**Background**
A regional hospital trust wants hot and cold drinks in its public halls day and night, where a staffed café cannot pay its way. It will buy by tender an unstaffed robotic barista kiosk: a closed, glazed cabin in which a robot makes each drink in view of the customer. The sites have a power socket but no water or drain.

**Goals**
- Serve coffee, milk drinks, iced drinks, cold brew and syrups, with a picture printed on the foam.
- Take two orders at once and keep three finished drinks waiting.
- Hold cups and water for 150 drinks.
- Let a seated customer take a cup whose rim is no higher than 950 mm, and order no higher than 1,350 mm.
- Carry 1.5 kg at the cup.
- Cost no more than €75,000 delivered, at 150 kiosks a year.

**Constraints**
- Floor space of 2.3 × 1.7 m, with 1 m free at the sides and rear for service. It is rolled in through goods doors 1.7 m wide and 2.4 m high.
- No more than 1,000 kg dry.
- One 230 V, 32 A socket to IEC 60309; about 4.5 kW.
- Cups of 400 ml: 92 mm rim, 66 mm foot, 108 mm high. Lids of 95 mm. Water in 19 l bottles.
- The robot's tool mount follows ISO 9409-1-50-4-M6, so that tools can be tendered separately.
- Customers cannot reach the robot, and opening a service door stops it. The ordering points stand a push of 300 N.
- Milk drinks stop if the milk has been above 5 °C for half an hour.
- A burst water bottle must not wet the hall.
- The maker is a sheet-metal and light machinery shop. It has no drawing press, and its largest sheet is 1.5 × 3 m.

## Design

**What the brief fixes first**

The cup's height, the robot's reach and the goods door shape the kiosk. The load cases are 1.5 kg at full stretch, 300 N on an ordering point, and a full kiosk rocking on two diagonal castors.

**1. Drinks go down to the customer.** The drink machines need a counter, which we set at 1,020 mm. A cup handed out at that level has its rim at 1,128 mm, over the limit of 950. So three lifts lower the cups by 270 mm behind hatches in the front. The rim then stands at 858 mm.

**2. One arm stands in the middle.** It stands at x 0, y 555, with the machines around it. The furthest task is the ice chute, √(687² + 172²) = 708 mm away. The arm reaches 215 + 215 + 337 = 767 mm from shoulder to cup. A shorter arm on a rail would need a seventh drive and a cable that travels with it.

**3. Six joints come in two sizes.** Each has a frameless motor, strain wave reducer, crossed roller bearing, brake and hollow shaft. Two sizes keep the number of different parts down, which serves the price. At full stretch the payload asks 1.5 × 9.81 × 0.767 = 11.3 N·m of J2. We estimate 23 N·m more for the links.

| Joint | Holding load, N·m | Rated / peak, N·m |
|---|---|---|
| J1 | none from gravity | 42 / 70 |
| J2 | 34 | 42 / 70 |
| J3 | 18 | 25 / 54 |
| J4, J5 | 7 | 8 / 11 |
| J6 | under 1 | 5 / 11 |

J2's rating is 0.5 N·m × 121 × 0.7 = 42 N·m. Its brake holds 0.6 × 121 = 73 N·m before losses. Speeding up adds an estimated 15 N·m at J2, which its peak covers.

**4. The links are hollow castings.** Shoulder, upper arm, elbow, forearm and wrist are investment-cast in A356, because each wraps round a joint and hides its cable. Milling them from solid would cut away most of the block. Only seats, pads, spigots and holes are machined. Covers are printed in PA12, as 150 of each a year do not pay for moulds.

**5. The gripper closes on the cup's taper.** A 0.6 N·m gearmotor turns a pinion of 7.2 mm pitch radius between two racks. That is 0.6 / (2 × 0.0072) = 42 N a jaw before losses; we count on 26 N. Paper and plastic cups are gripped at half torque, so that they keep their shape. The motor's brake keeps the cup held when power fails.

**6. Each hatch has three safeguards.** A door closes the front, a shutter closes the 111 mm hole in the counter, and a light grid looks across the opening 11 mm in front of the door. The door opens only under a shut shutter, so the arm can work on during a pickup. Lifts and doors run on 8 mm lead screws. Their brakes hold 2π × 0.25 / 0.008 = 196 N.

**7. Cups wait in turrets.** We assume cups nest 10 mm apart. One stack over each of two droppers, even carried up to the ceiling, would hold about 73 cups, or 146 in all, with no room left to refill it. Two turrets of four 372 mm tubes hold 8 × 27 = 216. A small gearmotor brings the next tube over the dropper.

**8. Water sits low and rolls out.** Four bottles give 76 l, or 0.5 l a drink. Two stand in a drawer behind each side door. A loaded drawer weighs about 2 × 19.75 + 3.4 = 43 kg, on slides for 60 kg. A stainless pan of 44 l lies under the stores, with a leak sensor that stops the pumps and shuts the valves. The bottles next to the doors overhang it by 106 mm, so lips and splash guards on the water channel and the side doors lead their water back to it.

**9. The cabin is tube and folded sheet.** A moulded shell would need large tools that 150 kiosks a year cannot repay. Two hoops of 45 × 45 × 2 mm tube, bent to a 240 mm corner, carry rails and 1.5 mm skins. Bending leaves two welds a hoop instead of four mitred corners. A 12 mm plate between two cross rails carries the arm. Hatch units and front sheets are held by M5 screws and studs in 12 mm holes, which take up 3.5 mm of welding error each way. The largest skin, the roof at about 2.1 × 1.4 m flat, fits the maker's sheet, and its corners are rolled, not drawn.

**10. Electrics stay above the leaks.** The drink machines and cooler take 3,430 W, and the two supplies are rated at 960 W. The control box has a closed top, with cable entries at its sides. Signals and mains have separate ducts, and cables and hoses pass the counter through separate holes. The arm's cable runs through the hollow joints from one driver board to the next.

**Making**
- Frame: S235 tube and bar, sawn or bent, welded and powder-coated.
- Skins and most brackets: DC01, laser-cut and folded. Wet parts are stainless 304, but for the side doors' splash guards, which are DC01 and coated with the doors; wall liners and ceiling are 5052.
- Links: cast with no draft. Elbow, forearm and wrist need a pair of risers on their heavy corners, cut off and ground flush.
- Joint housings and flanges: turned aluminium. Rotor shafts: turned and ground C45.
- Hatch bezels: moulded ABS with 1° of draft on the walls. At 450 a year they repay a simple mould.
- Bought: drink machines, reducers, motors, slides, pumps, screens and safety parts.

**Assembly and service**
1. Weld and coat the body, set the rivet nuts and fit the castors.
2. Fit the side station, hatch masts and pickup boxes. Leave the hatch units' screws loose.
3. Fit the counter, set each hatch unit to its hole and tighten it. Then fit liners, ceiling and display.
4. Build the joints on the bench, join the arm from the base outward and bolt it down.
5. Fit drink machines and cup units, then front panel, glass, band and terminals.
6. Fit pan, stores, water channel and control box. Hang the four lift-off doors last.

Staff refill water from the sides and reach milk, kegs and syrup from the rear. A terminal's face comes forward after four screws.

**Check against the brief**
- Floor space and goods door: met, 2.01 × 1.52 m and 2.13 m high, over buttons, station and antenna, against 2.3 × 1.7 m of floor and a door of 1.7 × 2.4 m.
- Service space: met; the rear doors sweep 0.83 m and the side doors 0.64 m of the 1 m left free.
- Mass: met on estimate. We plan for 720 kg dry, but adding up the pieces gives about 830, of 1,000 allowed. Filled, that is about 940 kg, or 470 on each of two castors, if the weight is centred. Castors for 500 kg would leave too little for a jolt or an off-centre load, so each is rated at 750.
- Drinks, two orders and three waiting cups: the machines, terminals and lifts are there; the arm's paths are to be tested. It must come to the middle hatch, the nearer cup dropper and the syrup nozzles at an angle, since straight on its elbow would bend 139° or more against a limit of 135°. These angled paths must be worked out within all six joints' limits before release.
- Cups and water for 150: met for cups, 216, if they nest within 10 mm. Drinks take 150 × 0.4 = 60 of the 76 l; whether the other 16 cover rinsing is to be measured.
- No drain: waste runs to a tank of about 30 l, more than those 16.
- Cup and lid sizes: met; the 92 mm rim has a 94 mm bore, the 95 mm lid one of 98.
- Heights: met; rim at 858 mm of 950, top of the screen at 1,206 mm of 1,350.
- 1.5 kg at the cup: the joints hold it, but J4 and J5 have only 1 N·m to spare, and reducer life is reckoned on a 0.5 kg cup. Always at 1.5 kg, J5's would last about (5 / 7)³ = 0.36 as long, so the buyer must say how often that load comes. Pad friction of 0.6 gives 2 × 26 × 0.6 = 31 N against 14.7 N. A 0.3 N·m gearmotor would give 15.6 N, and the load would slip once the arm lifts it at more than 0.6 m/s². That half is kept for paper and plastic cups, which weigh 0.5 kg full, or 4.9 N. To be tested.
- Upper arm: J1's peak torque bends its 12 mm ear sideways, to an estimated 69 MPa against about 90 for the casting. It is the weakest place in the arm; to be tested, also in fatigue. If it cracks, the ear must be thicker.
- Power: met; with supplies 90% efficient, 3,430 + 960 / 0.9 = 4,500 W, and 4,500 / 230 = 19.6 A of 32. The safe 24 V circuit can draw 7.8 A through 8 A contacts, which leaves little room for additions and none for the motors' inrush. Two contactors in series behind the relay must take this load.
- Tool mount: met; four M6 on a 50 mm circle, spigot 63 h8, bore 31.5 H7 and pin hole 6 H7.
- Robot out of reach, stop at a service door: provided by barriers, switches and relay; to be tested, once the circuit's performance level to ISO 13849-1 is worked out.
- 300 N push: the plate behind the terminal stands it, at about 144 MPa against a yield of 235. Shell and screen are to be tested.
- Milk: a probe in the cooler locks milk drinks after 15 minutes above 5 °C. How closely it follows the milk itself is to be tested.
- Burst bottle: the pan has the volume, but the outer bottles overhang its edge. So the water channel has a lip across each end, with splash guards beside these bottles and on the side doors that end inside it, so that a jet too runs back to the pan. Filled to its brim, the 15 mm lip sends 1.7 × 0.228 × 0.015^1.5 = 0.0007 m³/s, or 0.7 l a second, back over the near edge of the channel's opening; a faster gush at the door could top it. To be tested, also with the split facing the door. If water gets over, lip, drawer and the side doors' guards must all be raised, as the drawer clears the lip by only 4.5 mm and the guards by 4.
- Price: not costed, so €75,000 isn't shown; parts, labour and delivery must be priced before release. Folded sheet, two joint sizes and printed covers serve it.

design.py (build123d, millimetres) builds the pieces and their assembly, and ends with product, the parts list, where each made piece names the folder of its shop programs. Its other words: bodies: what moves as one, the first standing still; joins: how the copies of a body hold; joints: a tree, each at 0 in the pose drawn; stops: copies that meet at the end of a range; couples: gears, screws, belts and cables; cables: drawn only; order: each copy with the way it comes from, and how far; show: about six seconds of the product at work; prop: only held or worked on; yearly: how many are made in a year; spec: the ratings, loads, sizes and flows of such a product; drives: what moves each axis; tools: tool points with their payload. Part 1 of 7:

FILE: design.py
"""Robotic coffee kiosk: a glazed cabin on castors, with a six-axis arm, three cup lifts and their hatches."""

import math
from bisect import bisect
from functools import cache
from itertools import accumulate, cycle, product as pairs
from types import SimpleNamespace

from build123d import *


# ---- Cabin: x to the right, y from the front face to the rear, z up from the floor
SKIN, LINER, TUBE, TUBE_WALL, TUBE_R = 1.5, 1, 45, 2, 4
HALF, DEPTH, TOP, CORNER = 875, 1380, 2110, 240
CASTOR_H = 120
BOTTOM = CASTOR_H + SKIN
INNER, CEILING, SILL, INNER_R = HALF - TUBE, TOP - TUBE, BOTTOM + TUBE, CORNER - TUBE
MID_Y, SEAM, ROOF_SEAM = DEPTH / 2, 3, 1842
COUNTER, COUNTER_T = 1020, 2
UNDER = COUNTER - COUNTER_T
RAIL_Z = {"low": BOTTOM + CORNER + TUBE / 2, "counter": UNDER - TUBE / 2, "top": ROOF_SEAM}
FLOOR_RAIL_X, ROOF_RAIL_X = (170, 480), 140
FRONT_RAIL_Y, MAST_RAIL_Y, BOX_RAIL_Y, REAR_RAIL_Y = 38.5, 288.5, 1072.5, 1326
FRONT_POST_X, FRONT_POST_Y, CASTOR_BAR_T = (143, 595), 31, 12
CASTOR_X, CASTOR_Y, CASTOR_BOLTS, CASTOR_TRAIL, WHEEL_D = 562, 92, 70, 42, 76
WINDOW_Y, WINDOW_Z, WINDOW_R = (162, 546), (1097, 1759), 32
LINER_SCREW_Y, LINER_SCREW_Z, POST_SCREW_Z = (90, 620, 760, 1290), 1831, 1070
CEILING_SCREW_Y, CEILING_EDGE_SCREWS = (400, 1250), [(y, 1853) for y in LINER_SCREW_Y]
ANTENNA_AT, COUNTER_GAP = (-260, 1000), 3
FRONT_Y, GLASS_Y, GLASS_T, BEAD, FRONT_GAP = 4, 3, 6, 20, 4
BEAD_T, BOND, GLASS_GAP, LEDGE_X, LEDGE_L, LEDGE_Z, LEDGE_T = 6, 3, 5, 620, 100, 982, 3  # the pane's bond line, its gap to the rim and the ledges under it
BEAD_Y, GLASS_FOOT = GLASS_Y + GLASS_T + BOND, LEDGE_Z + LEDGE_T + BOND
BAND_Z = (680, 980)
STUD_X, PANEL_STUD_Z, BAND_STUD_Z, SILL_STUD_X, STUD_IN = INNER - 22, (400, 630), (720, 930), 400, 22
FLOAT_HOLE, WASHER = 12, (20, 1.5)  # M5 studs and screws float 3.5 each way in the welded frame, under large washers
GRILLE_X, GRILLE_Z, GRILLE_PITCH, GRILLE_COUNT, GRILLE_HOLE = 490, 949, 7.5, (20, 6), 3
DOOR_GAP, STILE, STILE_X, HINGE_Z, LOCK = 4, 30, (25, 795), (520, 1710), (80, 950)  # rear doors
DOOR_BUTTON, SIDE_STOP, SILL_STOP = (400, 900), (780, 900), (630, 10, 15)  # stop and reset at the rear, a stop on the left, the bar behind the doors' feet
BUTTON_HOLE, LOCK_HOLE = 22.5, (19.3, 16.3)  # before coating: IEC 60947-5-1 hole of 22.3, and a cam lock's double D
SIDE_STILE_Y, SIDE_STILE_Z, SIDE_HINGE_Z, SIDE_LOCK_Z = (95, 640), (414, 1812), (470, 900, 1090, 1750), 915  # side doors
SIDE_RAIL_Z, SIDE_LINER_FOOT, COUNTER_BAR_T = (455, 1000, 1797), 1026, 12
MAIN_SWITCH, MAIN_SWITCH_HOLE, MAIN_SWITCH_H, MAIN_SWITCH_SCREWS = (712, 910), 50, 120, (-45, 45)  # its handle comes through the right rear door
LIGHTS = {"long": (1015, [(78, 160)]), "short": (430, [(-167, 785), (283, 785)])}
DISPLAY_SIZE, DISPLAY_TOP, DISPLAY_TILT, VESA = (738, 398, 30), (0, 800, 2038), 8, 200
DISPLAY_SCREW_Y = (880, 935)
CEILING_FEEDS = [(-200, 785), (-360, 785), (-360, 160)]  # for the leads of the light strips
CEILING_DROPS, RISER_Y, RISER_D = {"display": (-220, 930), "picture": (-250, 930), "fans": (-500, 1190)}, 1265, 25  # the roof's leads rise inside the left wall
EXHAUSTS = [(x, 1190) for x in (-410, -300, 0)]  # fans behind the display blow the drink machines' heat out through the roof

# ---- Hatches, lifts and doors
HATCH_X, HATCH_Z, BEZEL, OPENING, BEZEL_H, BEZEL_WALL = (-286, 0, 286), 836, (228, 236), 186, 20, 2.5
BEZEL_SCREWS = [(x * 70, z * 108) for x in (-1, 1) for z in (-1, 1)]
LIFT_Y, DISC_D, DISC_H, DISC_PROUD, LIFT_TRAVEL, DOOR_TRAVEL = 127, 108, 32, 3, 270, 205
MAST_T, MAST_Z, MAST_X, DOOR_X, LEAD, LEAD_Y = 3, (345, 1012), (-34, 96), 62, 8, 220
MAST_GAP, BRACKET_X, BRACKET_RISE = 5, (5, 57), 20  # a mast stands clear of the welded rails, on two brackets that float under them
MAST_Y = MAST_RAIL_Y - TUBE / 2 - MAST_GAP - 2 * MAST_T
MAST_SCREW_X, RAIL_LENGTH, RAIL_SCREWS = (-24, 86), 330, (40, 115, 190, 265)
SLIDES = {"lift": SimpleNamespace(x=0, rail=655, block=957, travel=LIFT_TRAVEL, pins=10, sensor=-19, sensor_d=8),
          "door": SimpleNamespace(x=DOOR_X, rail=377, block=610, travel=DOOR_TRAVEL, pins=DOOR_X - 10, sensor=DOOR_X + 21, sensor_d=12)}
BLOCK_H, BLOCK_L, BLOCK_BOLTS, NEMA_BOLTS, NUT_BOLTS = 13, 45.4, 20, 31, 16  # MGN12H guide, NEMA 17 face, Tr8 flange nut
CARRIER_T, CARRIER_HALF, CARRIER_RISE, SENSOR_GAP = 5, 23, 34, 0.8
PANE_Y, PANE_T, PANE_HALF, PANE_Z, PANE_SCREWS = 25, 4, 112, (650, 945), [(-60, 672), (60, 672)]
BOX_HALF, BOX_Y, BOX_FLOOR, BOX_SCREW = 102, (30.5, 186), 690, (84, 46)
STAY_X, STAY_Z, STAY_SCREWS = (74, 96), (760, 900), [(83, 775), (83, 885)]
SWITCH_REACH, SWITCH_LEG, SWITCH_BOLTS = 33, 42, (-6, 6)  # a safety switch on its bracket: off the wall, to the screws, and their spread
BOX_LIP, BOX_SLOT, DRAIN_X, DRAIN_D, DRAIN_L = 738, 713, -70, 8, 25  # up to the slot the box holds 0.7 l; a hose of 10 x 8 goes over its spout
COLLAR_END, COLLAR_SIDE, COLLAR_LIP = PANE_Y - 3, 9, 78  # the bezel's collar: its top and bottom lips reach furthest, and the light grid looks past its sides
GUIDE_X, GUIDE_HALF, GUIDE_PLAY, GUIDE_SCREWS = (114, 120), 120, 1, [(38.5, HATCH_Z + v) for v in (-70, 70)]
GRID_X, GRID_Y, GRID_DEEP, GRID_HALF = 97.5, 14, 14, 106  # a light grid looks across each hatch, in front of its door
GRID_SCREWS, EYE_SCREWS, EYE_L = [(GRID_Y, HATCH_Z + v) for v in (-98, 98)], [(-11, 0), (11, 0)], 20
SHUTTER_Z, SHUTTER_HALF, SHUTTER_TRAVEL, SHUTTER_TAIL, SHUTTER_SWITCH_Y = 1013.5, 61, 120, 30, 171  # closes the counter's hole over a lowered lift
SHUTTER_SCREWS, SHUTTER_DRIVE_SCREWS = [(x, LIFT_Y) for x in (-84, -68)], [(-115, y) for y in (94, 142)]
SHUTTER_DRIVE_Y = (LIFT_Y - 41, LIFT_Y + 23)  # its front, and the back, where its lead goes in
GUTTER_HALF, GUTTER_Z, GUTTER_END = 122, (480, 430, 228), 80

# ---- Terminals
TERMINAL_X, TERMINAL_Z, TERMINAL, TERMINAL_R, TERMINAL_BACK = 692, 950, (272, 620), 55, 15
FACE = [(-310, 60), (-116, 97), (310, 57)]  # the face's bottom, crease and top: height from the middle, depth from the back
TERMINAL_BOLTS, TERMINAL_PLATE_T = [(x * 60, z) for x in (-1, 1) for z in (-220, -50)], 5
SCREEN, SCREEN_AT, SCREEN_RIM, READER_D, READER_AT, GLASS_FACE_T = (198, 348), 200, 6, 95, (66, -95), 3
CARD_PAD, CARD_SEAM, CAMERA_AT, SOUND_SLIT = (-118, 12, -165, -18), 0.6, 405, (-99, 99, 413, 415)
SEAT_Z, SEAT_FLANGE, SEAT_SCREWS = 284, 20, [(x, z) for x in (-60, 60) for z in (-296, 296)]

# ---- Side station
STATION_Y, STATION_Z, STATION_OUT, STATION_R = (714, 1340), (470, 1020), 230, 200
HOOD_TOP, HOOD_OUT, LID_TUBE_OUT, LID_BLOCK_Z, LID_TUBE_TOP = 1186, 117, 61, (1116, 1219), 1780
LID_TUBE_D, LID_TUBE_WALL, LID_D, LID_GASKET = 102, 2, 95, (44, 54, 3, 2)  # the gasket: radii, height in the block and thickness
STATION_MID, STATION_RIM = sum(STATION_Y) / 2, (12, 2)
STATION_BOLTS = [(STATION_MID + y, z) for y in (-240, 240) for z in (560, 920)]
LID_BLOCK_BOLTS = [(STATION_MID + y, 1160) for y in (-30, 30)]

# ---- Counter stations
CUP_RIM, CUP_FOOT, CUP_H = 92, 66, 108
CUP_UNITS, SYRUP_AT = [(58, 860), (385, 860)], (-225, 850)
CUP_UNIT = SimpleNamespace(half=162, depth=330, bay=(120, 170), deck=313, head=468, reach=60)
SYRUP_UNIT = SimpleNamespace(half=110, depth=330, bay=(80, 100), deck=333, head=468, reach=60)
TURRET_Y, TURRET_R, CUP_TUBE_D, CUP_TUBE_L = 155, 75, 100, 372
UNIT_BOLTS, UNIT_FEED, CUP_FEED = [(-60, 290), (60, 290)], (0, 268), (141, 100)  # the cup units' cables rise beside the bay, well in front of the control box
PUMP_X = (-60, -20, 20, 60)
SYRUP_RACK, SYRUP_RACK_SIZE, SYRUP_X, SYRUP_RACK_SCREWS = (-115, 1260), (410, 116, 140), (-150, -50, 50, 150), [(-100, -40), (100, -40)]  # behind the units
SYRUP_BOTTLE, SYRUP_INLET_Z = (90, 290), 435
PRINTER_AT, BREWER_AT, ICE_AT = (-490, 365), (-560, 640), (687, 650)
FEEDS = {"printer": (-780, 365), "brewer": (-420, 1150), "ice": (740, 1150), "brewer hoses": (-455, 925), "ice hoses": (687, 800)}  # cables and hoses have holes of their own in the counter
CHUTES = {"grounds": (-560, 1153), "cups": (560, 163.5)}  # under the coffee machine, and behind the right terminal for drinks that nobody collects
MACHINE_BOLTS = {"printer": [(-250, -40), (-40, 35)], "brewer": [(-200, 80), (170, 80), (-185, 515), (185, 515)],
                 "ice": [(x, y) for x in (-60, 60) for y in (170, 570)]}  # M6 from under the counter into the threads of their feet
MACHINES_AT = {"printer": PRINTER_AT, "brewer": BREWER_AT, "ice": ICE_AT}

# ---- Under the counter
PAN_HALF, PAN_Y, PAN_H = 710, (60, 1300), 30
CONTROL_X, CONTROL_Z, CONTROL = 450, 717, (440, 594, 150)
CONTROL_BOLTS, DIN_RAIL_Z, DIN_BOLTS, LID_SCREW_Z = (-120, 120), (160, -10, -180), (-195, 195), (-200, 200)
CORD_AT, HANGER_FOOT, HANGER_SCREW_Z = (400, 1318), 385, (452, 792)
FRAME_EARTH_X, STRAP_X, STRAP_Z, FAN_BOLTS, WELL_H = 600, 805, 850, 82.5, 25
PAN_FLOOR, PAN_SCREW_Y, PAN_LUG_T, PAN_EARTH_H, PAN_DRAIN, LEAK_AT, COUNTER_EARTH = SILL + SKIN, 1319, 2, 38, (300, 1250), (330, 1150), (150, 1270)
STAND_X, STAND_Y, STAND_H = (-704, 185), (760, 1294), 35
COOLER, COOLER_AT, COOLER_SCREWS, MILK_OUTLET, MILK_PROBE = (360, 500, 640), (-232, 1020), [(-140, 261), (140, 261)], (-138, -95), (0, 10)
WASTE_TANK, WASTE_AT, KEG, KEGS_AT = (280, 400, 290), (-560, 1080), (210, 430), [(62, 940), (62, 1170)]
CHANNEL_Y, CHANNEL_HALF, CHANNEL_T, CHANNEL_H, CHANNEL_SCREW_Y = 466, 154, 2, 66, (-116, 116)  # from one side door's sill to the other
CHANNEL_Z = RAIL_Z["low"] + TUBE / 2
LIP_X, LIP_TOP, GUARD_X, GUARD_TOP = 837, 17, 750, 380  # lips across the channel's ends, and splash guards that reach over the water in a full bottle
DOOR_GUARD_Y, DOOR_GUARD_Z = (324, 608), (CHANNEL_Z + 21, CHANNEL_Z + GUARD_TOP)
DRAIN_EAR_X, DRAIN_EAR_Z = -215, (154, 134)  # the hatches' drains fall through an ear on each of its walls
DRAWER_X, DRAWER_Z, DRAWER_TRAVEL, DRAWER_SCREW_X, BOTTLE, BOTTLE_X = (262, 822), 21.5, 620, (290, 542, 794), (270, 490), (403, 681)
RUNNER_X, RUNNER_Z, RUNNER_T, RUNNER_SCREW_X = (122, 822), 41.5, 12.7, (150, 560, 794)  # telescopic slides 45 x 12.7
PUMPS_AT, PUMP_FEET, PUMP_PORTS, PUMP_H = {"fill": (95, -93), "press": (95, 0), "brew": (95, 93)}, [(u, v) for u in (-42, 42) for v in (-38.5, 38.5)], {"in": 88, "out": 62}, 100
VALVES_AT, VALVE_PITCH, VALVE_H = {4: (228, -56), 2: (228, 86)}, 22, 57  # by their number of inlets
TANK, TANK_AT, TANK_SCREWS = (180, 180, 200), (-105, -30), [(0, -102), (0, 102)]
FILTER, FILTER_AT, FILTER_SCREW_X, FILTER_PORT = (110, 380), (-600, 190), (-25, 25), 35
BIN, BIN_RIM, BIN_DROP, BIN_RUNNER_HALF, BIN_SCREWS = (316, 172, 360), 11, 17, 150, [(-125, 110), (125, 110)]
BINS_AT = {"grounds": (-560, 1199, 90), "cups": (620, 163.5, 0)}  # x, y and the way it is drawn out
RAIL_FOOT, SPINE_X, DUCT, DUCT_WALL = UNDER - TUBE, 190, 40, 2

# ---- Arm: each link has X along it and Z along its pitch axis, toward the viewer
ARM_AT, ARM_YAW, SHOULDER_H, UPPER_ARM, FOREARM = (0, 555), 18, 195, 215, 215
UPPER_ARM_ANGLE, FOREARM_ANGLE, WRIST_ANGLE = 159, 46.5, 0
LIMITS = {"J1": 175, "J2": 120, "J3": 135, "J4": 175, "J5": 120, "J6": 360}
PLATE, PLATE_T, PLATE_BOLTS, BASE_BOLT_R = 150, 12, 110, 55.5
J1_FACE, BASE_TOP, COLUMN_FOOT = 17, 32, 38  # heights over the counter
RING_FEED = (0, 48)  # for the lead of the light ring
J2_FACE, PITCH_FACE, ROLL_FACE, SLEEVE_AT, SLEEVE_D = 13, -30, 126, 86, 74
SLEEVE_RELIEF = (35, -24, -7)  # radius and ends
COVER_WALL, COVER_SCREW = 2.5, 2.5

# Joint cartridges: z = 0 is the output flange's face, the motor lies toward -z; sizes are radii
def cartridge(**j):
    """The stations along a cartridge's axis, from the catalogue sizes of its parts."""
    j = SimpleNamespace(**j)
    j.ring = -5 - j.spline_t
    j.back = j.ring - j.bearing_t - 3
    j.seat = j.back - 4
    j.stator_z = j.back - 7
    j.can_end = j.stator_z - j.motor_l - 2
    j.brake_z = j.can_end - 5
    j.brake_end = j.brake_z - j.brake_l
    j.shaft_end = j.brake_end - 2.5
    j.board_z = j.brake_end - 7
    j.board_r = j.can_r + 1.25 * j.fix_d
    return j


J17 = cartridge(size=17, ratio=120, outer=40, flange=31, spline_t=7, bearing_t=15, cam=20.9, out_r=27, out_d=4, out_n=6, out_a=0, fix_r=37, fix_d=3, pilot=12, dowel=(0, 20), tube=6,
                stub=8, journal=8.5, race=13, core=11, magnet=14.7, stator=25, motor_l=20, can=31, can_r=28, brake_l=11, floor=7)
J11 = cartridge(size=11, ratio=100, outer=31, flange=24, spline_t=5, bearing_t=12, cam=14.4, out_r=19.5, out_d=3, out_n=4, out_a=45, fix_r=28, fix_d=2.5, pilot=9, dowel=(0, 15), tube=5,
                stub=7, journal=7.5, race=12, core=9, magnet=11.2, stator=19, motor_l=16, can=24, can_r=21.5, brake_l=9, floor=5)
SIZE = {17: J17, 11: J11}

# Outer bodies of the links: rows of x, y0, y1, z0, z1, fullness, widest line
SHOULDER_ROWS = [(-157, -50, 50, -50, 50, 2, 0), (-125, -50, 50, -50, 50, 2, 0), (-98, -50, 50, -51, 50, 2, 0), (-82, -50, 50, -55, 46, (2, 2.3), 0), (-62, -50, 50, -69, 36, (2.6, 3.2), 0),
                 (-36, -50, 50, -82, 32, (3, 4.2), 0), (-4, -50, 50, -85, 32, (3, 4.5), 0), (50, -50, 50, -85, 32, (3, 4.5), 0)]
ELBOW_ROWS = [(-45, -45, 45, -60, 44, (2.8, 3), 0), (8, -45, 45, -60, 44, (2.8, 3), 0), (45, -43, 43, -52, 43, (2.5, 2.6), 0), (72, -41, 41, -43, 41, 2.1, 0), (SLEEVE_AT, -39, 39, -39, 39, 2, 0)]
FOREARM_ROWS = [(-88, -37, 37, -37, 37, 2, 0), (-82, -37, 37, -43, 37, (2, 2.1), 0), (-74, -37, 37, -62, 37, (2, 2.5), 0), (-62, -37, 37, -89, 37, (2, 3.2), 0), (-44, -38, 38, -109, 37, (2, 4.2), 0),
                (-24, -38, 38, -115, 37, (2, 4.5), 0), (-3, -38, 38, -116, 37, (2, 4.5), 0), (38, -38, 38, -116, 37, (2, 4.5), 0)]
WRIST_ROWS = [(-38, -38, 38, -58, 38, (2.4, 3), 0), (6, -38, 38, -58, 38, (2.4, 3), 0), (45, -38, 38, -48, 38, (2.2, 2.5), 0), (70, -37, 37, -39, 37, 2, 0), (SLEEVE_AT, -37, 37, -37, 37, 2, 0)]
EARS = {"elbow": SimpleNamespace(rows=ELBOW_ROWS, j=J17, room=32, pocket=(38, 35), screws=[(-37, 0), (58, -33), (58, 33)]),
        "wrist": SimpleNamespace(rows=WRIST_ROWS, j=J11, room=24, pocket=(31, 31), screws=[(-29, 0), (58, -29), (58, 29)])}  # insides
EAR_COVER_Z, EAR_COVER_X = 14, 78
COVER_LUGS, COVER_LUG = {"elbow": (46, 46), "wrist": (50, 41)}, (5, 3, 8)  # the lug a cover is lifted by: its tip, and its radii and height
SHOULDER_STEP, SHOULDER_CAP_Z, SHOULDER_SCREWS = -82, -58, [(40, 0), (-36, -30), (-36, 30)]
FOREARM_CAP_Z, FOREARM_SCREWS = -66, [(29.5, 0), (-34, -24), (-34, 24)]
RISERS = {"elbow": (34, 30, 26), "forearm": (-33, 26, 34), "wrist": (30, 24, 26)}  # x, y to each side and diameter: a pair feeds the link's heavy corners, and is cut off and ground flush
UPPER_FRONT, UPPER_REAR = ((0, 50), (82, 45)), ((112, 45), (UPPER_ARM, 45))  # round ends of the two halves: x, radius
UPPER_FRONT_Z, UPPER_REAR_Z, FRONT_COVER_H, REAR_COVER_H = 28, -80, 30, 47
UPPER_FLOOR = 12  # the ear under its cover; the torque of J1 bends it sideways
UPPER_FRONT_SCREWS, UPPER_REAR_SCREWS = [(-42, 0), (66, -37), (66, 37)], [(UPPER_ARM + 38.5, 0), (176, -36), (176, 36)]

# Gripper: z along the tool from the face of J6, x up
TOOL_FACE, TOOL_D, ISO_R, ISO_BORE, ISO_SPIGOT, ISO_DEPTH, ISO_TURN = 40, 75, 25, 31.5, 63, 6, 22.5  # ISO 9409-1-50-4-M6, turned clear of the screws of J6
TOOL_GROOVE, TOOL_BORE, WELL_D = (25, 35, 24), 28, 6  # radii and depth of the groove that lightens the flange
ADAPTER_END, ADAPTER_FLOOR, GRIP_TUBE_D, GRIP_TUBE_BORE, GRIP_TUBE_Z, GRIP_SCREW_R = 50, 3, 34, 22.5, (46, 136), 14.2
HEAD, RACK, RACK_Y, JAW_SCREW_Y, JAW_SEAT = (36, 76, 18), 8, (-26, 38), (25, 33), 6
MODULE, TEETH, JAW_OPEN, JAW_SHUT, GRIP_MOTOR_L = 0.8, 18, 10, 13, 78
JAW_START, JAW_SWEEP, SHAFT_FLAT = 25, 95, 0.5  # open, the tips stand wider than the cup's rim
CUP_REACH, CUP_DROP, JAW_X, JAW_WALL, PAD_T = 211, 76, (-28, 20), 4, 1.5
PITCH_R = MODULE * TEETH / 2
RACK_Z = GRIP_TUBE_Z[1] + HEAD[2] - RACK
RACK_X = PITCH_R - MODULE + RACK / 2

CLEAR = {2: 2.4, 2.5: 2.9, 3: 3.4, 4: 4.5, 5: 5.5, 6: 6.6, 8: 9}
PITCH = {2: 0.4, 2.5: 0.45, 3: 0.5, 4: 0.7, 5: 0.8, 6: 1, 8: 1.25, 12: 1.75}
CUT, KEEP = Mode.SUBTRACT, Mode.INTERSECT


# ======================================================================== Sketches and features
def outline(corners):
    """A flat face through corners (u, v) or (u, v, radius)."""
    points, ends, edges = [Vector(*c[:2]) for c in corners], [], []
    for k, (p, c) in enumerate(zip(points, corners)):
        if len(c) < 3 or not c[2]:
            ends.append((p, None, p))
            continue
        a, b = (points[k - 1] - p).normalized(), (points[(k + 1) % len(points)] - p).normalized()
        half = math.acos(a.dot(b)) / 2
        ends.append((p + a * (c[2] / math.tan(half)), p + (a + b).normalized() * (c[2] / math.sin(half) - c[2]), p + b * (c[2] / math.tan(half))))
    for (start, middle, end), following in zip(ends, ends[1:] + ends[:1]):
        if middle is not None:
            edges.append(Edge.make_three_point_arc(start, middle, end))
        if (following[0] - end).length > 1e-6:
            edges.append(Edge.make_line(end, following[0]))
    face = Face(Wire(edges))
    return face if face.normal_at().Z > 0 else -face


def box(u0, u1, v0, v1, r=0):
    """A rectangle between its edges, with round corners."""
    return outline([(u0, v0, r), (u1, v0, r), (u1, v1, r), (u0, v1, r)])


def folded(line, t, r=None):
    """The section of a folded sheet. The metal lies left of the line; a corner's third value is its inside radius."""
    points, right, left = [Vector(*c[:2]) for c in line], [], []
    ways = [(b - a).normalized() for a, b in zip(points, points[1:])]
    for k, p in enumerate(points):
        a, b = ways[max(k - 1, 0)], ways[min(k, len(ways) - 1)]
        q = p + Vector(-a.Y - b.Y, a.X + b.X) * (t / (1 + a.dot(b)))
        inside, turn = line[k][2] if len(line[k]) > 2 else r or t, a.cross(b).Z
        right.append((p.X, p.Y, (inside + t * (turn > 0)) * (abs(turn) > 1e-6)))
        left.append((q.X, q.Y, (inside + t * (turn < 0)) * (abs(turn) > 1e-6)))
    return outline(right + left[::-1])


def egg(first, second, inset=0):
    """Two round ends (x, radius) and the tangents between them."""
    (x0, r0), (x1, r1) = (first[0], first[1] - inset), (second[0], second[1] - inset)
    s = (r0 - r1) / (x1 - x0)
    a, b, c, d = [(x + r * s, side * r * math.sqrt(1 - s * s)) for x, r, side in ((x0, r0, -1), (x1, r1, -1), (x1, r1, 1), (x0, r0, 1))]
    return Face(Wire([Edge.make_line(a, b), Edge.make_three_point_arc(b, (x1 + r1, 0), c), Edge.make_line(c, d), Edge.make_three_point_arc(d, (x0 - r0, 0), a)]))


def disc(r, u=0, v=0):
    return Face(Wire.make_circle(r, Plane((u, v, 0))))


def on_x(x):
    """A plane across X: u is y, v is z."""
    return Plane.YZ.offset(x)


def on_y(y):
    """A plane across Y that faces the viewer: u is x, v is z."""
    return Plane.XZ.offset(-y)


def on_z(z):
    return Plane.XY.offset(z)


def along_x(sketch, x0, x1, mode=Mode.ADD):
    extrude(on_x(x0) * sketch, amount=x1 - x0, dir=(1, 0, 0), mode=mode)


def along_y(sketch, y0, y1, mode=Mode.ADD):
    extrude(on_y(y0) * sketch, amount=y1 - y0, dir=(0, 1, 0), mode=mode)


def along_z(sketch, z0, z1, mode=Mode.ADD):
    extrude(on_z(z0) * sketch, amount=z1 - z0, dir=(0, 0, 1), mode=mode)


def turned(profile, mode=Mode.ADD, at=Plane.XY):
    """Revolves corners (radius, z) about the plane's normal."""
    revolve(at.location * (Plane.XZ * outline(profile)), Axis(at.origin, at.z_dir), mode=mode)


def ring(r0, r1, z0, z1, mode=Mode.ADD, at=Plane.XY):
    turned([(r0, z0), (r1, z0), (r1, z1), (r0, z1)], mode, at)


def holes(plane, spots, d, depth):
    """Holes into the face on that plane, against its normal."""
    with Locations(*[plane.location * Pos(*s) for s in spots]):
        Cylinder(d / 2, depth, align=(Align.CENTER, Align.CENTER, Align.MAX), mode=CUT)


def tapped(plane, spots, d, depth):
    """Blind threads, with the tap drill's run-out under them."""
    holes(plane, spots, d, depth)
    holes(plane, spots, d - PITCH[d], depth + 2 * PITCH[d] + 0.5)


def flipped(plane):
    """The same plane seen from behind, with u kept."""
    return Plane(plane.origin, plane.x_dir, -plane.z_dir)


def circle(r, count, start=0):
    return [(r * math.cos(math.radians(start + k * 360 / count)), r * math.sin(math.radians(start + k * 360 / count))) for k in range(count)]


def square(side, u=0, v=0):
    return [(u + a * side / 2, v + b * side / 2) for a in (-1, 1) for b in (-1, 1)]


def mirror_v(spots):
    """The same spots on a flipped plane."""
    return [(u, -v) for u, v in spots]


def pan(x0, x1, y0, y1, z, heights, t=SKIN):
    """A sheet on the plane z with its edges folded up (or down, if negative): heights at x0, x1, y0, y1; 0 leaves an edge flat."""
    way, zone = math.copysign(1, sum(heights)), [2 * t * bool(h) for h in heights]
    for (a, b), (first, last), span, lay in (((x0, x1), heights[:2], (y0 + zone[2], y1 - zone[3]), along_y), ((y0, y1), heights[2:], (x0 + zone[0], x1 - zone[1]), along_x)):
        line = [(a, z + first)] * bool(first) + [(a, z), (b, z)] + [(b, z + last)] * bool(last)
        if first or last:
            lay(folded(line if way > 0 else line[::-1], t), *span)


# ---- Lofted bodies
def section(x, y0, y1, z0, z1, n, mid, slope, side):
    """The outline across X at x: y0 to y1 wide at height mid, z0 to z1 high. n: 2 an ellipse, 3 full, 6 nearly square; (above, below) if they differ. Both halves lean in from mid by slope, the draft."""
    y, half, edges = (y0 + y1) / 2, (y1 - y0) / 2, []
    for high, power in zip((z1 - mid, z0 - mid), n if isinstance(n, tuple) else (n, n)):
        if abs(high) < 1e-6:
            edges.append(Edge.make_line((x, y1, mid), (x, y0, mid)))
            continue
        lean = min(slope * abs(high), 0.6 * half)
        turns = [k * math.pi / 400 for k in range(401)]
        rise = [abs(math.sin(t)) ** (2 / power) if 0 < k < 400 else 0 for k, t in enumerate(turns)]
        fine = [Vector(x, y + (half - lean * r) * math.copysign(abs(math.cos(t)) ** (2 / power), math.cos(t)), mid + high * r) for t, r in zip(turns, rise)]
        run = [0, *accumulate((b - a).length for a, b in zip(fine, fine[1:]))]
        spots = [(bisect(run, s := run[-1] * k / 12) - 1, s) for k in range(1, 12)]
        points = [fine[0], *(fine[i] + (fine[i + 1] - fine[i]) * ((s - run[i]) / (run[i + 1] - run[i])) for i, s in spots), fine[-1]]
        ways = [Vector(0, -lean, way * high).normalized() * (run[-1] / 12) for way in (1, -1)]
        edges.append(Edge.make_spline(points, ways, parameters=list(range(13)), scale=False))
    return Wire([edges[side < 0], Edge.make_line((x, y0, mid), (x, y1, mid))] if side else edges)


def rounded(s, depth, how):
    """Rows that close the end s over depth: a "dome", a barrel about "y" or "z" (which narrows at its tip, for draft), or "flat" with an edge of that radius."""
    x, y0, y1, z0, z1, n, mid = s
    y, out = (y0 + y1) / 2, []
    for f in (0.12, 0.2, 0.3, 0.4, 0.5, 0.6, 0.7, 0.8, 0.87, 0.93, 0.97, 0.99, 1):
        fy, fz = {"dome": (f, f), "y": (1, f), "z": (f, 1 - (1 - f) ** 4 * 1.3), "flat": (1, 1)}[how]
        edge = abs(depth) * (1 - f) * (how == "flat")
        out.append((x + depth * (1 - math.sqrt(1 - f * f)), y + (y0 - y) * fy + edge, y + (y1 - y) * fy - edge, mid + (z0 - mid) * fz + edge, mid + (z1 - mid) * fz - edge, n, mid))
    return out


def even(rows):
    """Rows at even steps, on curves that pass through the given ones and never overshoot them: a loft through uneven sections bulges."""
    flat = [(*r[:5], *(r[5] if isinstance(r[5], tuple) else (r[5], r[5])), r[6]) for r in rows]
    steps = [math.hypot(b[0] - a[0], max(abs(v - u) for u, v in zip(a[1:5], b[1:5]))) for a, b in zip(flat, flat[1:])]
    rates = [[(v - u) / h for u, v in zip(a, b)] for a, b, h in zip(flat, flat[1:], steps)]
    slopes = [rates[0], *([2 * p * q / (p + q) if p * q > 0 else 0 for p, q in zip(a, b)] for a, b in zip(rates, rates[1:])), rates[-1]]
    out, count = [], min(max(round(sum(steps) / 15), 20), 40)
    for i in range(count):
        s, k = i * sum(steps) / (count - 1), 0
        while k < len(steps) - 1 and s > steps[k]:
            s, k = s - steps[k], k + 1
        t, h = s / steps[k], steps[k]
        r = [(1 + 2 * t) * (1 - t) ** 2 * a + t * (1 - t) ** 2 * h * p + t * t * (3 - 2 * t) * b + t * t * (t - 1) * h * q for a, b, p, q in zip(flat[k], flat[k + 1], slopes[k], slopes[k + 1])]
        out.append((*r[:5], (r[5], r[6]), r[7]))
    return out


def laid(rows, wall, start, end, past):
    rows = [(*r[:5], r[5] if len(r) > 5 else 2.5, r[6] if len(r) > 6 else (r[3] + r[4]) / 2) for r in rows]
    if wall:
        slope = lambda k, i: (rows[min(k + 1, len(rows) - 1)][i] - rows[max(k - 1, 0)][i]) / (rows[min(k + 1, len(rows) - 1)][0] - rows[max(k - 1, 0)][0])
        rows = [(r[0], *(r[i] + wall * math.hypot(1, slope(k, i)) * (1 if i % 2 else -1) for i in range(1, 5)), *r[5:]) for k, r in enumerate(rows)]
    for way, how in ((1, start), (-1, end)):
        first, rest = (rows[0], rows[1:]) if way > 0 else (rows[-1], rows[-2::-1])
        first = (first[0] + way * (wall if how else -past * bool(wall)), *first[1:])
        rows = ((rounded(first, way * max(how[0] - wall, 1), how[1]) if how else [first]) + rest)[::way]
    return even(rows)


def body(rows, wall=0.0, start=None, end=None, side=0, past=1.0, draft=1.5, at=Plane.XY):
    """A smooth solid along X through rows (x, y0, y1, z0, z1, n, mid); n and mid may be left off; mid = z0 (a flat bottom) is for solid bodies with square or dome ends only.
    start, end: (depth, "dome", "y", "z" or "flat") closes that end inside the first or last x, round or with an edge radius, and the next row lies further in than depth; None cuts it square and leaves it open.
    With wall: the room inside, which runs past an open end. side: 1 or -1 gives only what lies above or below mid; a room then reaches 1 past it, so that a half shell is the one less the other. at: where X, Y and Z lie."""
    rows = [(*r[:6], r[6] - side * bool(wall)) for r in laid(rows, wall, start, end, past)]
    near = [(rows[max(k - 1, 0)], rows[min(k + 1, len(rows) - 1)]) for k in range(len(rows))]
    steep = [min(math.hypot(1, max(abs(b[1] - a[1]), abs(b[2] - a[2])) / (b[0] - a[0])), 4) for a, b in near]
    return Solid.make_loft([at * section(*r, math.tan(math.radians(draft)) * s, side) for r, s in zip(rows, steep)])


# ======================================================================== Joint cartridges
LEAD_HOLE, LEAD_SLEEVE_L, TUBE_BUSH_L, CABLE_TUBE_WALL = 4, 6.5, 4, 1


def fix_spots(j):
    return circle(j.fix_r, 6)


def keep_spots(j):
    return circle(j.fix_r, 2, 90)


def out_spots(j):
    return circle(j.out_r, j.out_n, j.out_a)


def can_spots(j):
    return circle(j.can_r, 3)


def lead_spot(j):
    """Where the motor's leads pass back to the board."""
    return (-(j.stator - 3.5), 0)


def motor_pads(j):
    """Where they are soldered in, clear of the encoder ring."""
    return [(lead_spot(j)[0] + 1, 4.6 * k - 0.33) for k in (-1, 0, 1)]


def brake_leads(j):
    return [(lead_spot(j)[0] + u, v) for u, v in ((0, 8.2), (1, 10.4))]


@cache
def make_motor_housing(size):
    """Carries the reducer on its spigot; the front bearing and the stator are bonded in."""
    j = SIZE[size]
    spigot, outside, seat = j.fix_r - 4.02, j.outer - 0.02, j.stator + 0.025
    with BuildPart() as p:
        turned([(j.race - 1.5, j.back + 1.5), (spigot - 0.4, j.back + 1.5), (spigot, j.back + 1.1), (spigot, j.back), (outside, j.back), (outside, j.seat + 0.5), (outside - 0.5, j.seat),
                (j.can, j.seat), (j.can, j.can_end + 0.4), (j.can - 0.4, j.can_end), (seat + 0.3, j.can_end), (seat, j.can_end + 0.3), (seat, j.stator_z), (j.stator - 2, j.stator_z),
                (j.stator - 2, j.back - 6), (j.race + 0.4, j.back - 6), (j.race + 0.01, j.back - 5.6), (j.race + 0.01, j.back - 1), (j.race - 1.5, j.back - 1)])
        holes(on_z(j.back), fix_spots(j), CLEAR[j.fix_d], 4)
        holes(on_z(j.back), keep_spots(j), j.fix_d, 4)
        tapped(flipped(on_z(j.can_end)), can_spots(j), j.fix_d, 9)
    return p.part


@cache
def make_rotor_shaft(size):
    """Hollow: the wave generator and the brake hub are pressed on its stubs, the magnet is bonded against its collar; its rear end holds the cable tube's bush."""
    j = SIZE[size]
    bore, stub, journal, core, land = j.tube + 0.5, j.stub + 0.015, j.journal + 0.005, j.core - 0.025, j.journal + 1.2
    cam_back, front, rear, end = -13, j.back - 6, j.can_end + 1.5, j.shaft_end
    with BuildPart() as p:
        turned([(bore, -6), (stub - 0.3, -6), (stub, -6.5), (stub, cam_back), (journal - 0.2, cam_back), (journal, cam_back - 0.4), (journal, front), (land, front), (land, front - 0.6),
                (j.core + 1, front - 0.6), (j.core + 1, front - 2), (core, front - 2), (core, rear + 0.9), (core - 0.3, rear + 0.6), (min(land, core - 0.3), rear), (journal, rear),
                (journal, j.brake_z + 0.4), (journal - 0.2, j.brake_z), (stub, j.brake_z), (stub, end + 0.5), (stub - 0.3, end), (j.tube + 1, end),
                (j.tube + 1, end + TUBE_BUSH_L), (bore, end + TUBE_BUSH_L)])
    return p.part


@cache
def make_end_plate(size):
    """Closes the motor and is the brake's seat; the rear bearing slides in it, on its wave washer."""
    j = SIZE[size]
    with BuildPart() as p:
        turned([(j.race + 0.4, j.can_end + 1.5), (j.stator - 0.3, j.can_end + 1.5), (j.stator, j.can_end + 1.2), (j.stator, j.can_end), (j.can, j.can_end), (j.can, j.brake_z + 0.4),
                (j.can - 0.4, j.brake_z), (j.race - 1.5, j.brake_z), (j.race - 1.5, j.can_end - 4), (j.race + 0.008, j.can_end - 4), (j.race + 0.008, j.can_end + 1.1)])
        holes(on_z(j.can_end), can_spots(j), CLEAR[j.fix_d], 5)
        holes(on_z(j.can_end + 1.5), [lead_spot(j)], LEAD_HOLE, LEAD_SLEEVE_L)
    return p.part


@cache
def make_lead_sleeve():
    """Keeps the motor's three leads off the end plate's edges."""
    with BuildPart() as p:
        ring(1.6, LEAD_HOLE / 2 - 0.025, 0, LEAD_SLEEVE_L)
    return p.part


@cache
def make_board_spacer(size):
    """Covers the encoders and sets their gap to the board."""
    j = SIZE[size]
    with BuildPart() as p:
        ring(2 * j.can_r - j.can, j.can, j.board_z, j.brake_end)
        holes(on_z(j.brake_end), can_spots(j), CLEAR[j.fix_d], 7)
    return p.part


@cache
def make_output_flange(size):
    """Centred in the circular spline; the seal runs on its hard-anodised rim, and its pilot and dowel locate the next link."""
    j = SIZE[size]
    pilot, spigot, seat = j.pilot - 0.015, j.cam + 1.98, j.tube + 0.025
    with BuildPart() as p:
        turned([(seat, 3), (pilot - 0.5, 3), (pilot, 2.5), (pilot, 0), (j.flange - 0.5, 0), (j.flange, -0.5), (j.flange, -5), (spigot, -5), (spigot, -5.6), (seat + 0.3, -5.6),
                (seat, -5.3)])
        holes(on_z(0), out_spots(j), CLEAR[j.out_d], 5)
        holes(on_z(0), [j.dowel], 2.98, 5.6)
    return p.part


@cache
def make_cable_tube(size):
    """Turned and ground to h6, bonded in the flange's pilot and carried by a bush at its rear: keeps the cable off the rotor, and brings the output's angle back to the board."""
    j = SIZE[size]
    with BuildPart() as p:
        ring(j.tube - CABLE_TUBE_WALL, j.tube, j.brake_end - 5, 3)
    return p.part


@cache
def make_tube_bush(size):
    """Drawn as pressed in and sized with a mandrel: 0.04 to 0.05 of play on the ground tube keep the output's encoder ring within 0.025 of the rotor's axis."""
    j = SIZE[size]
    with BuildPart() as p:
        ring(j.tube + 0.02, j.tube + 1.015, j.shaft_end, j.shaft_end + TUBE_BUSH_L)
    return p.part


@cache
def make_driver_board(size):
    j = SIZE[size]
    with BuildPart() as p:
        ring(j.tube + 1, j.board_r, 0, 1.6)
        holes(on_z(1.6), can_spots(j), j.fix_d + 0.2, 1.6)
    return p.part


@cache
def make_bearing_outer_ring(size):
    """Of the reducer's crossed roller bearing, without its rollers"""
    j = SIZE[size]
    race, middle = j.flange + 1.05, j.ring - j.bearing_t / 2
    with BuildPart() as p:
        turned([(race, j.ring), (j.outer, j.ring), (j.outer, j.back + 3), (race, j.back + 3), (race, middle - 1.1), (race + 1.1, middle), (race, middle + 1.1)])
        holes(on_z(j.ring), fix_spots(j) + keep_spots(j), CLEAR[j.fix_d], j.bearing_t)
        holes(on_z(j.ring), keep_spots(j), 2 * j.fix_d - 0.4, keep_sink(j))
    return p.part


def keep_sink(j):
    return j.bearing_t + 6.5 - {17: 20, 11: 16}[j.size]


@cache
def make_bearing_inner_ring(size):
    j = SIZE[size]
    race, middle = j.flange + 1, j.ring - j.bearing_t / 2
    with BuildPart() as p:
        turned([(j.cam + 2, j.ring), (race, j.ring), (race, middle + 1.08), (race + 1.08, middle), (race, middle - 1.08), (race, j.back + 3.2), (j.cam + 2, j.back + 3.2)])
        holes(on_z(j.ring), out_spots(j), j.out_d, j.bearing_t - 2)
    return p.part


@cache
def make_circular_spline(size):
    j = SIZE[size]
    with BuildPart() as p:
        turned([(j.cam + 2, -5), (j.flange, -5), (j.flange, j.ring), (j.cam + 0.7, j.ring), (j.cam + 0.7, -5.8), (j.cam + 2, -5.8)])
        holes(on_z(-5), out_spots(j), CLEAR[j.out_d], j.spline_t)
    return p.part


@cache
def make_flexspline(size):
    j = SIZE[size]
    with BuildPart() as p:
        turned([(j.cam + 0.1, -6), (j.cam + 0.6, -6), (j.cam + 0.6, j.back + 2.5), (j.flange + 2, j.back + 2.5), (j.flange + 2, j.back + 3), (j.outer, j.back + 3), (j.outer, j.back),
                (j.fix_r - 4, j.back), (j.fix_r - 4, j.back + 2), (j.cam + 0.1, j.back + 2)])
        holes(on_z(j.back + 3), fix_spots(j) + keep_spots(j), CLEAR[j.fix_d], 3)
    return p.part


@cache
def make_wave_generator(size):
    j = SIZE[size]
    with BuildPart() as p:
        ring(j.stub, j.cam, -13, -6.2)
    return p.part


@cache
def make_stator(size):
    j = SIZE[size]
    with BuildPart() as p:
        ring(j.magnet + 0.4, j.stator, j.stator_z - j.motor_l, j.stator_z)
    return p.part


@cache
def make_rotor_magnet(size):
    j = SIZE[size]
    with BuildPart() as p:
        ring(j.core, j.magnet, j.stator_z - j.motor_l + 1, j.stator_z - 1)
    return p.part


@cache
def make_ball_race(size, outer):
    """One ring of a 6803 or 6802 bearing."""
    j = SIZE[size]
    with BuildPart() as p:
        ring(*((j.journal + 1.5, j.race) if outer else (j.journal, j.journal + 1.45)), 0, 5)
    return p.part


@cache
def make_wave_washer(size):
    j = SIZE[size]
    with BuildPart() as p:
        ring(j.race - 2, j.race - 0.2, j.can_end - 4, j.can_end - 3.5)
    return p.part


@cache
def make_brake(size):
    """With the room for the friction disc; coil, springs and armature are one body"""
    j = SIZE[size]
    with BuildPart() as p:
        ring(j.stub + 2.3, j.can, j.brake_end, j.brake_z)
        ring(j.stub + 2.3, j.stator - 6, j.brake_z - 3.6, j.brake_z - 1.4, CUT)
        holes(on_z(j.brake_z), can_spots(j), CLEAR[j.fix_d], j.brake_l)
        holes(on_z(j.brake_z), [lead_spot(j)], 3.4, j.brake_l)
    return p.part


@cache
def make_brake_disc(size):
    j = SIZE[size]
    with BuildPart() as p:
        ring(j.stub, j.stub + 2, j.brake_z - 6, j.brake_z)
        ring(j.stub + 2, j.stator - 6.3, j.brake_z - 3.5, j.brake_z - 1.5)
    return p.part

@cache
def make_motor_encoder_ring(size):
    j = SIZE[size]
    bore, z = j.stub + 0.04, j.brake_end
    with BuildPart() as p:
        turned([(bore, z - 0.5), (j.stub + 6, z - 0.5), (j.stub + 6, z - 5), (j.stub + 3, z - 5), (j.stub + 3, z - 2.5), (bore, z - 2.5)])
    return p.part


@cache
def make_output_encoder_ring(size):
    j = SIZE[size]
    with BuildPart() as p:
        ring(j.tube + 0.025, j.stub + 2.6, j.brake_end - 5, j.brake_end - 3)
    return p.part


@cache
def make_lip_seal(size):
    """Drawn free: its rim and its lip are squeezed when it is fitted."""
    j = SIZE[size]
    rim, lip = j.outer + 0.2, j.flange - 0.3
    with BuildPart() as p:
        turned([(j.flange + 0.5, -1.2), (rim, -1.2), (rim, -5), (j.outer - 1.5, -5), (j.outer - 1.5, -2.5), (j.flange + 1.8, -2.5), (j.flange + 1, -4.2), (lip, -3.8)])
    return p.part


# ======================================================================== Arm
# A casting is its outer body less the reliefs that the die forms from the front, the rear and the end; stock is what is left for machining.
def roll_plane(x, way=1):
    """The frame of a cartridge whose axis runs along the link."""
    return Plane((x, 0, 0), x_dir=(0, 1, 0), z_dir=(way, 0, 0))


def pitch_plane(x, z):
    return Plane((x, 0, z), x_dir=(0, 1, 0), z_dir=(0, 0, 1))


def seat(j, at, stock, reach=80):
    """The bore and shoulder that take a cartridge, with a lead-in."""
    r = j.outer - stock
    turned([(0, j.seat + stock), (r, j.seat + stock), (r, -1.9), (r + 0.9, -1), (r + 0.9, reach), (0, reach)], at=at)


def output_holes(j, at, floor, through):
    """Pilot bore, dowel hole and screw holes where a link sits on an output flange; at is the cartridge's frame."""
    turned([(0, 0), (j.pilot + 0.5, 0), (j.pilot, 0.5), (j.pilot, through), (0, through)], CUT, at)
    holes(at.offset(floor), out_spots(j), CLEAR[j.out_d], floor)
    holes(flipped(at), [(j.dowel[0], -j.dowel[1])], 3.02, min(through, 7))


def cover_room(room, screws, z0, z1):
    """The hollow of a cover, less the pillars of its screws, which run into the wall."""
    with BuildPart() as p:
        add(room)
        for x, y in screws:
            outward = math.copysign(90, y) if y else 180 * (x < 0)
            along_z(Pos(x, y) * Rot(0, 0, outward) * egg((0, 4.5), (10, 6)), z0, z1, CUT)
    return p.part


def cover_holes(z, screws, way):
    """Counterbored screw holes of a cover that lies on the plane z, on the side way."""
    holes(on_z(z + 3 * way) if way > 0 else flipped(on_z(z - 3)), screws, CLEAR[COVER_SCREW], 3)
    holes(flipped(on_z(z + 3)) if way > 0 else on_z(z - 3), screws, 5.2, 70)


J1_AT = roll_plane(J1_FACE - SHOULDER_H, -1)
J2_AT, J3_AT, J5_AT, ROLL_AT = pitch_plane(0, J2_FACE), pitch_plane(UPPER_ARM, PITCH_FACE), pitch_plane(0, PITCH_FACE), roll_plane(ROLL_FACE)
J4_OUT = roll_plane(ROLL_FACE - FOREARM)


@cache
def shoulder_body(wall=0.0):
    return body(SHOULDER_ROWS, wall, end=(50, "z"), draft=0)


@cache
def shoulder_blank(stock=0.0):
    with BuildPart() as p:
        add(shoulder_body())
        ring(0, 44, J1_FACE - COLUMN_FOOT, -1, at=J1_AT)  # skirt inside the base
    return p.part


@cache
def shoulder_reliefs(stock=0.0):
    with BuildPart() as front:
        along_y(outline([(SHOULDER_STEP, J2_FACE - 1, 8), (70, J2_FACE - 1), (70, 70), (SHOULDER_STEP, 70)]), -60, 60)
        seat(J17, J2_AT, stock, 40)
    with BuildPart() as rear:
        along_z(box(-110, 70, -60, 60), -100, SHOULDER_CAP_Z)
        along_z(disc(J17.can + 1.5), SHOULDER_CAP_Z, J2_FACE + J17.seat + stock)
        along_z(disc(40) - [disc(5, *s) for s in SHOULDER_SCREWS], SHOULDER_CAP_Z, -34)
        along_z(box(-56, -20, -12, 12, 6), SHOULDER_CAP_Z, -25)  # cable way from the column
    with BuildPart() as end:
        seat(J17, J1_AT, stock, 20)
        extrude(J1_AT.offset(J17.seat + stock) * (disc(39) - [disc(4, *s) for s in fix_spots(J17)]), amount=57 + stock, dir=(1, 0, 0))  # the board passes the bosses by 1.25
        along_x(disc(31) & box(-40, 40, -40, 5), -88, -46)
    return front.part, rear.part, end.part


@cache
def make_shoulder():
    """The column with J1 inside, and the barrel of J2 behind the upper arm."""
    with BuildPart() as p:
        add(shoulder_blank())
        for relief in shoulder_reliefs():
            add(relief, mode=CUT)
        for at in (J1_AT, J2_AT):
            tapped(at.offset(J17.seat), fix_spots(J17), J17.fix_d, 9)
        tapped(flipped(on_z(SHOULDER_CAP_Z)), SHOULDER_SCREWS, COVER_SCREW, 6)
    return p.part


@cache
def make_shoulder_cap():
    with BuildPart() as p:
        add(shoulder_body())
        along_z(box(-110, 70, -60, 60), -100, SHOULDER_CAP_Z, KEEP)
        add(cover_room(shoulder_body(COVER_WALL), SHOULDER_SCREWS, -100, 0), mode=CUT)
        cover_holes(SHOULDER_CAP_Z, SHOULDER_SCREWS, -1)
    return p.part


@cache
def upper_arm_blank(stock=0.0):
    rim, ear = PITCH_FACE - 1, J2_FACE + 1
    with BuildPart() as neck:  # round towards the shoulder and scooped towards the elbow, so that both fold past it
        turned([(0, ear), (45, ear), (46.5, -14, 30), (59, rim), (0, rim)], at=Plane((UPPER_FRONT[1][0], 0, 0)))
        along_z(disc(UPPER_REAR[0][1], UPPER_REAR[0][0]), rim, ear, KEEP)
    with BuildPart() as p:
        along_z(egg(*UPPER_FRONT), ear, UPPER_FRONT_Z)
        add(neck.part)
        along_z(egg(*UPPER_REAR), UPPER_REAR_Z, rim)
        ring(0, J17.flange, -stock, 1, at=J2_AT)
    return p.part


@cache
def upper_arm_reliefs(stock=0.0):
    floor = J2_FACE + UPPER_FLOOR
    with BuildPart() as front:
        along_z(egg(*UPPER_FRONT, 5) - [disc(5, *s) for s in UPPER_FRONT_SCREWS], floor, UPPER_FRONT_Z + 5)
        along_z(box(77, 117, -29, 29, 19), -38, floor)  # cable way through the neck
        seat(J17, J3_AT, stock, 5)
    with BuildPart() as rear:
        along_z(outline([(72, -40, 39), (171, -40, 8), (171, 40, 8), (72, 40, 39)]), UPPER_REAR_Z - 5, PITCH_FACE - 7)
        along_z(disc(J17.can + 1.5, UPPER_ARM), UPPER_REAR_Z - 5, PITCH_FACE + J17.seat + stock)
    return front.part, rear.part


@cache
def make_upper_arm():
    """An ear in front of the shoulder, a hollow neck, and the barrel of J3 behind the elbow."""
    with BuildPart() as p:
        add(upper_arm_blank())
        for relief in upper_arm_reliefs():
            add(relief, mode=CUT)
        output_holes(J17, on_z(J2_FACE), UPPER_FLOOR, UPPER_FLOOR)
        tapped(J3_AT.offset(J17.seat), fix_spots(J17), J17.fix_d, 9)
        tapped(on_z(UPPER_FRONT_Z), UPPER_FRONT_SCREWS, COVER_SCREW, 6)
        tapped(flipped(on_z(UPPER_REAR_Z)), UPPER_REAR_SCREWS, COVER_SCREW, 6)
    return p.part


def pod(ends, z, height, r, inset):
    with BuildPart() as p:
        along_z(egg(*ends, inset), *sorted((z, z + height - math.copysign(inset, height))))
        fillet(p.faces().sort_by(Axis.Z)[-1 if height > 0 else 0].edges(), r - inset)
    return p.part


@cache
def make_upper_arm_cover():
    with BuildPart() as p:
        add(pod(UPPER_FRONT, UPPER_FRONT_Z, FRONT_COVER_H, 27, 0))
        add(cover_room(pod(UPPER_FRONT, UPPER_FRONT_Z, FRONT_COVER_H, 27, COVER_WALL), UPPER_FRONT_SCREWS, 0, 70), mode=CUT)
        cover_holes(UPPER_FRONT_Z, UPPER_FRONT_SCREWS, 1)
    return p.part


@cache
def make_upper_arm_cap():
    with BuildPart() as p:
        add(pod(UPPER_REAR, UPPER_REAR_Z, -REAR_COVER_H, 26, 0))
        add(cover_room(pod(UPPER_REAR, UPPER_REAR_Z, -REAR_COVER_H, 26, COVER_WALL), UPPER_REAR_SCREWS, -140, 0), mode=CUT)
        cover_holes(UPPER_REAR_Z, UPPER_REAR_SCREWS, -1)
    return p.part


@cache
def ear_body(link, wall=0.0):
    rows = EARS[link].rows
    return body(rows, wall, start=(-rows[0][0], "dome"), draft=0)


@cache
def ear_blank(link, stock=0.0):
    """The body with its flat back, the pad for the pitch joint's flange, and the spigot for the sleeve."""
    with BuildPart() as p:
        add(ear_body(link))
        along_z(box(-60, 100, -60, 60), -70, PITCH_FACE + 1, CUT)
        ring(0, EARS[link].j.flange, PITCH_FACE - stock, PITCH_FACE + 1)
        ring(0, J11.outer - 0.025 + stock, SLEEVE_AT - ROLL_FACE, J11.seat + stock, at=ROLL_AT)
    return p.part


@cache
def ear_reliefs(link, stock=0.0):
    e = EARS[link]
    floor, (wide, narrow) = PITCH_FACE + e.j.floor, e.pocket
    with BuildPart() as trough:
        along_z(egg((0, wide), (EAR_COVER_X, narrow)), floor, EAR_COVER_Z)
        along_x(box(-wide - 0.5, wide + 0.5, floor, 60, 20), -60, EAR_COVER_X, KEEP)
    with BuildPart() as front:
        add(cover_room(trough.part, e.screws, floor, EAR_COVER_Z))
        along_z(disc(e.room), floor, EAR_COVER_Z)
        along_z(box(-60, EAR_COVER_X, -60, 60), EAR_COVER_Z, 60)
    with BuildPart() as end:
        along_x(disc(J11.can + 1.3), 40, ROLL_FACE)
    return front.part, end.part


@cache
def make_ear_link(link):
    """Elbow or wrist: an ear on the pitch joint that runs out round, with the next roll joint inside."""
    e = EARS[link]
    with BuildPart() as p:
        add(ear_blank(link))
        for relief in ear_reliefs(link):
            add(relief, mode=CUT)
        output_holes(e.j, on_z(PITCH_FACE), e.j.floor, e.j.floor)
        tapped(ROLL_AT.offset(J11.seat), fix_spots(J11), J11.fix_d, 7)
        tapped(on_z(EAR_COVER_Z), e.screws, COVER_SCREW, 6)
    return p.part


@cache
def make_ear_cover(link):
    e, (x, y), (root, tip, high) = EARS[link], COVER_LUGS[link], COVER_LUG
    with BuildPart() as p:
        add(ear_body(link))
        along_z(box(-60, EAR_COVER_X - 0.5, -60, 60), EAR_COVER_Z, 60, KEEP)
        along_z(Pos(x, y - tip) * Rot(0, 0, -90) * egg((0, tip), (8, root)), EAR_COVER_Z, EAR_COVER_Z + high)
        add(cover_room(ear_body(link, COVER_WALL), e.screws, 5, 60), mode=CUT)
        cover_holes(EAR_COVER_Z, e.screws, 1)
    return p.part


@cache
def forearm_body(wall=0.0):
    return body(FOREARM_ROWS, wall, end=(38, "z"), draft=0)


@cache
def forearm_blank(stock=0.0):
    with BuildPart() as p:
        add(forearm_body())
        ring(0, J11.flange, -stock, 1, at=J4_OUT)
    return p.part


@cache
def forearm_reliefs(stock=0.0):
    rim = PITCH_FACE - 1
    with BuildPart() as front:  # the scoop in which the wrist swings
        along_z(box(-85, 60, -50, 50), rim, 50)
        turned([(0, rim), (60, rim), (60, 12, 50), (41, 50), (0, 50)], CUT, Plane((-115, 0, 0), x_dir=(-1, 0, 0), z_dir=(0, 0, 1)))
        seat(J11, J5_AT, stock, 5)
    with BuildPart() as rear:
        along_z(box(-90, 60, -50, 50), -130, FOREARM_CAP_Z)
        along_z(disc(J11.can + 1.3), FOREARM_CAP_Z, PITCH_FACE + J11.seat + stock)
        along_z(box(-68, -60, -8, 8, 3), FOREARM_CAP_Z, 6)  # cable way from J4
        along_z(outline([(-66, -14, 5), (-56, -30, 5), (-40, -30, 3), (-40, -18, 3), (-35, -14, 3), (-35, 14, 3), (-40, 18, 3), (-40, 30, 3), (-56, 30, 5), (-66, 14, 5)]), FOREARM_CAP_Z, -35)
    with BuildPart() as end:  # wells for the screws of J4
        for spot in out_spots(J11):
            along_x(disc(3.2, *spot), ROLL_FACE - FOREARM + J11.floor, -50)
    return front.part, rear.part, end.part


@cache
def make_forearm():
    """Round on the flange of J4, then swept back to the barrel of J5 behind the wrist."""
    with BuildPart() as p:
        add(forearm_blank())
        for relief in forearm_reliefs():
            add(relief, mode=CUT)
        output_holes(J11, J4_OUT, J11.floor, 25)
        tapped(J5_AT.offset(J11.seat), fix_spots(J11), J11.fix_d, 7)
        tapped(flipped(on_z(FOREARM_CAP_Z)), FOREARM_SCREWS, COVER_SCREW, 7)
    return p.part


@cache
def make_forearm_cap():
    with BuildPart() as p:
        add(forearm_body())
        along_z(box(-90, 60, -50, 50), -130, FOREARM_CAP_Z, KEEP)
        add(cover_room(forearm_body(COVER_WALL), FOREARM_SCREWS, -130, 0), mode=CUT)
        cover_holes(FOREARM_CAP_Z, FOREARM_SCREWS, -1)
    return p.part


@cache
def sleeve_blank():
    r, bore, foot = SLEEVE_D / 2, J11.outer, SLEEVE_AT - ROLL_FACE
    with BuildPart() as p:
        turned([(bore + 0.6, -1), (r - 0.5, -1), (r, -1.5), (r, foot + 0.5), (r - 0.5, foot), (bore + 0.5, foot), (bore, foot + 0.5), (bore, -1.6)])
    return p.part


@cache
def make_sleeve():
    """Bonded on the link's spigot round the reducer of J4 or J6; centres its housing and holds the lip seal."""
    with BuildPart() as p:
        add(sleeve_blank())
        ring(0, *SLEEVE_RELIEF, CUT)
    return p.part


@cache
def make_base_plate():
    with BuildPart() as p:
        along_z(box(-PLATE / 2, PLATE / 2, -PLATE / 2, PLATE / 2, 25), 0, PLATE_T)
        fillet(p.faces().sort_by(Axis.Z)[-1].edges(), 4)
        holes(on_z(PLATE_T), [(0, 0)], 66, PLATE_T)
        holes(on_z(PLATE_T), circle(BASE_BOLT_R, 4, 30), 5, PLATE_T)
        holes(on_z(PLATE_T), square(PLATE_BOLTS), 8, PLATE_T)
        holes(on_z(PLATE_T), [RING_FEED], 4.5, PLATE_T)
    return p.part
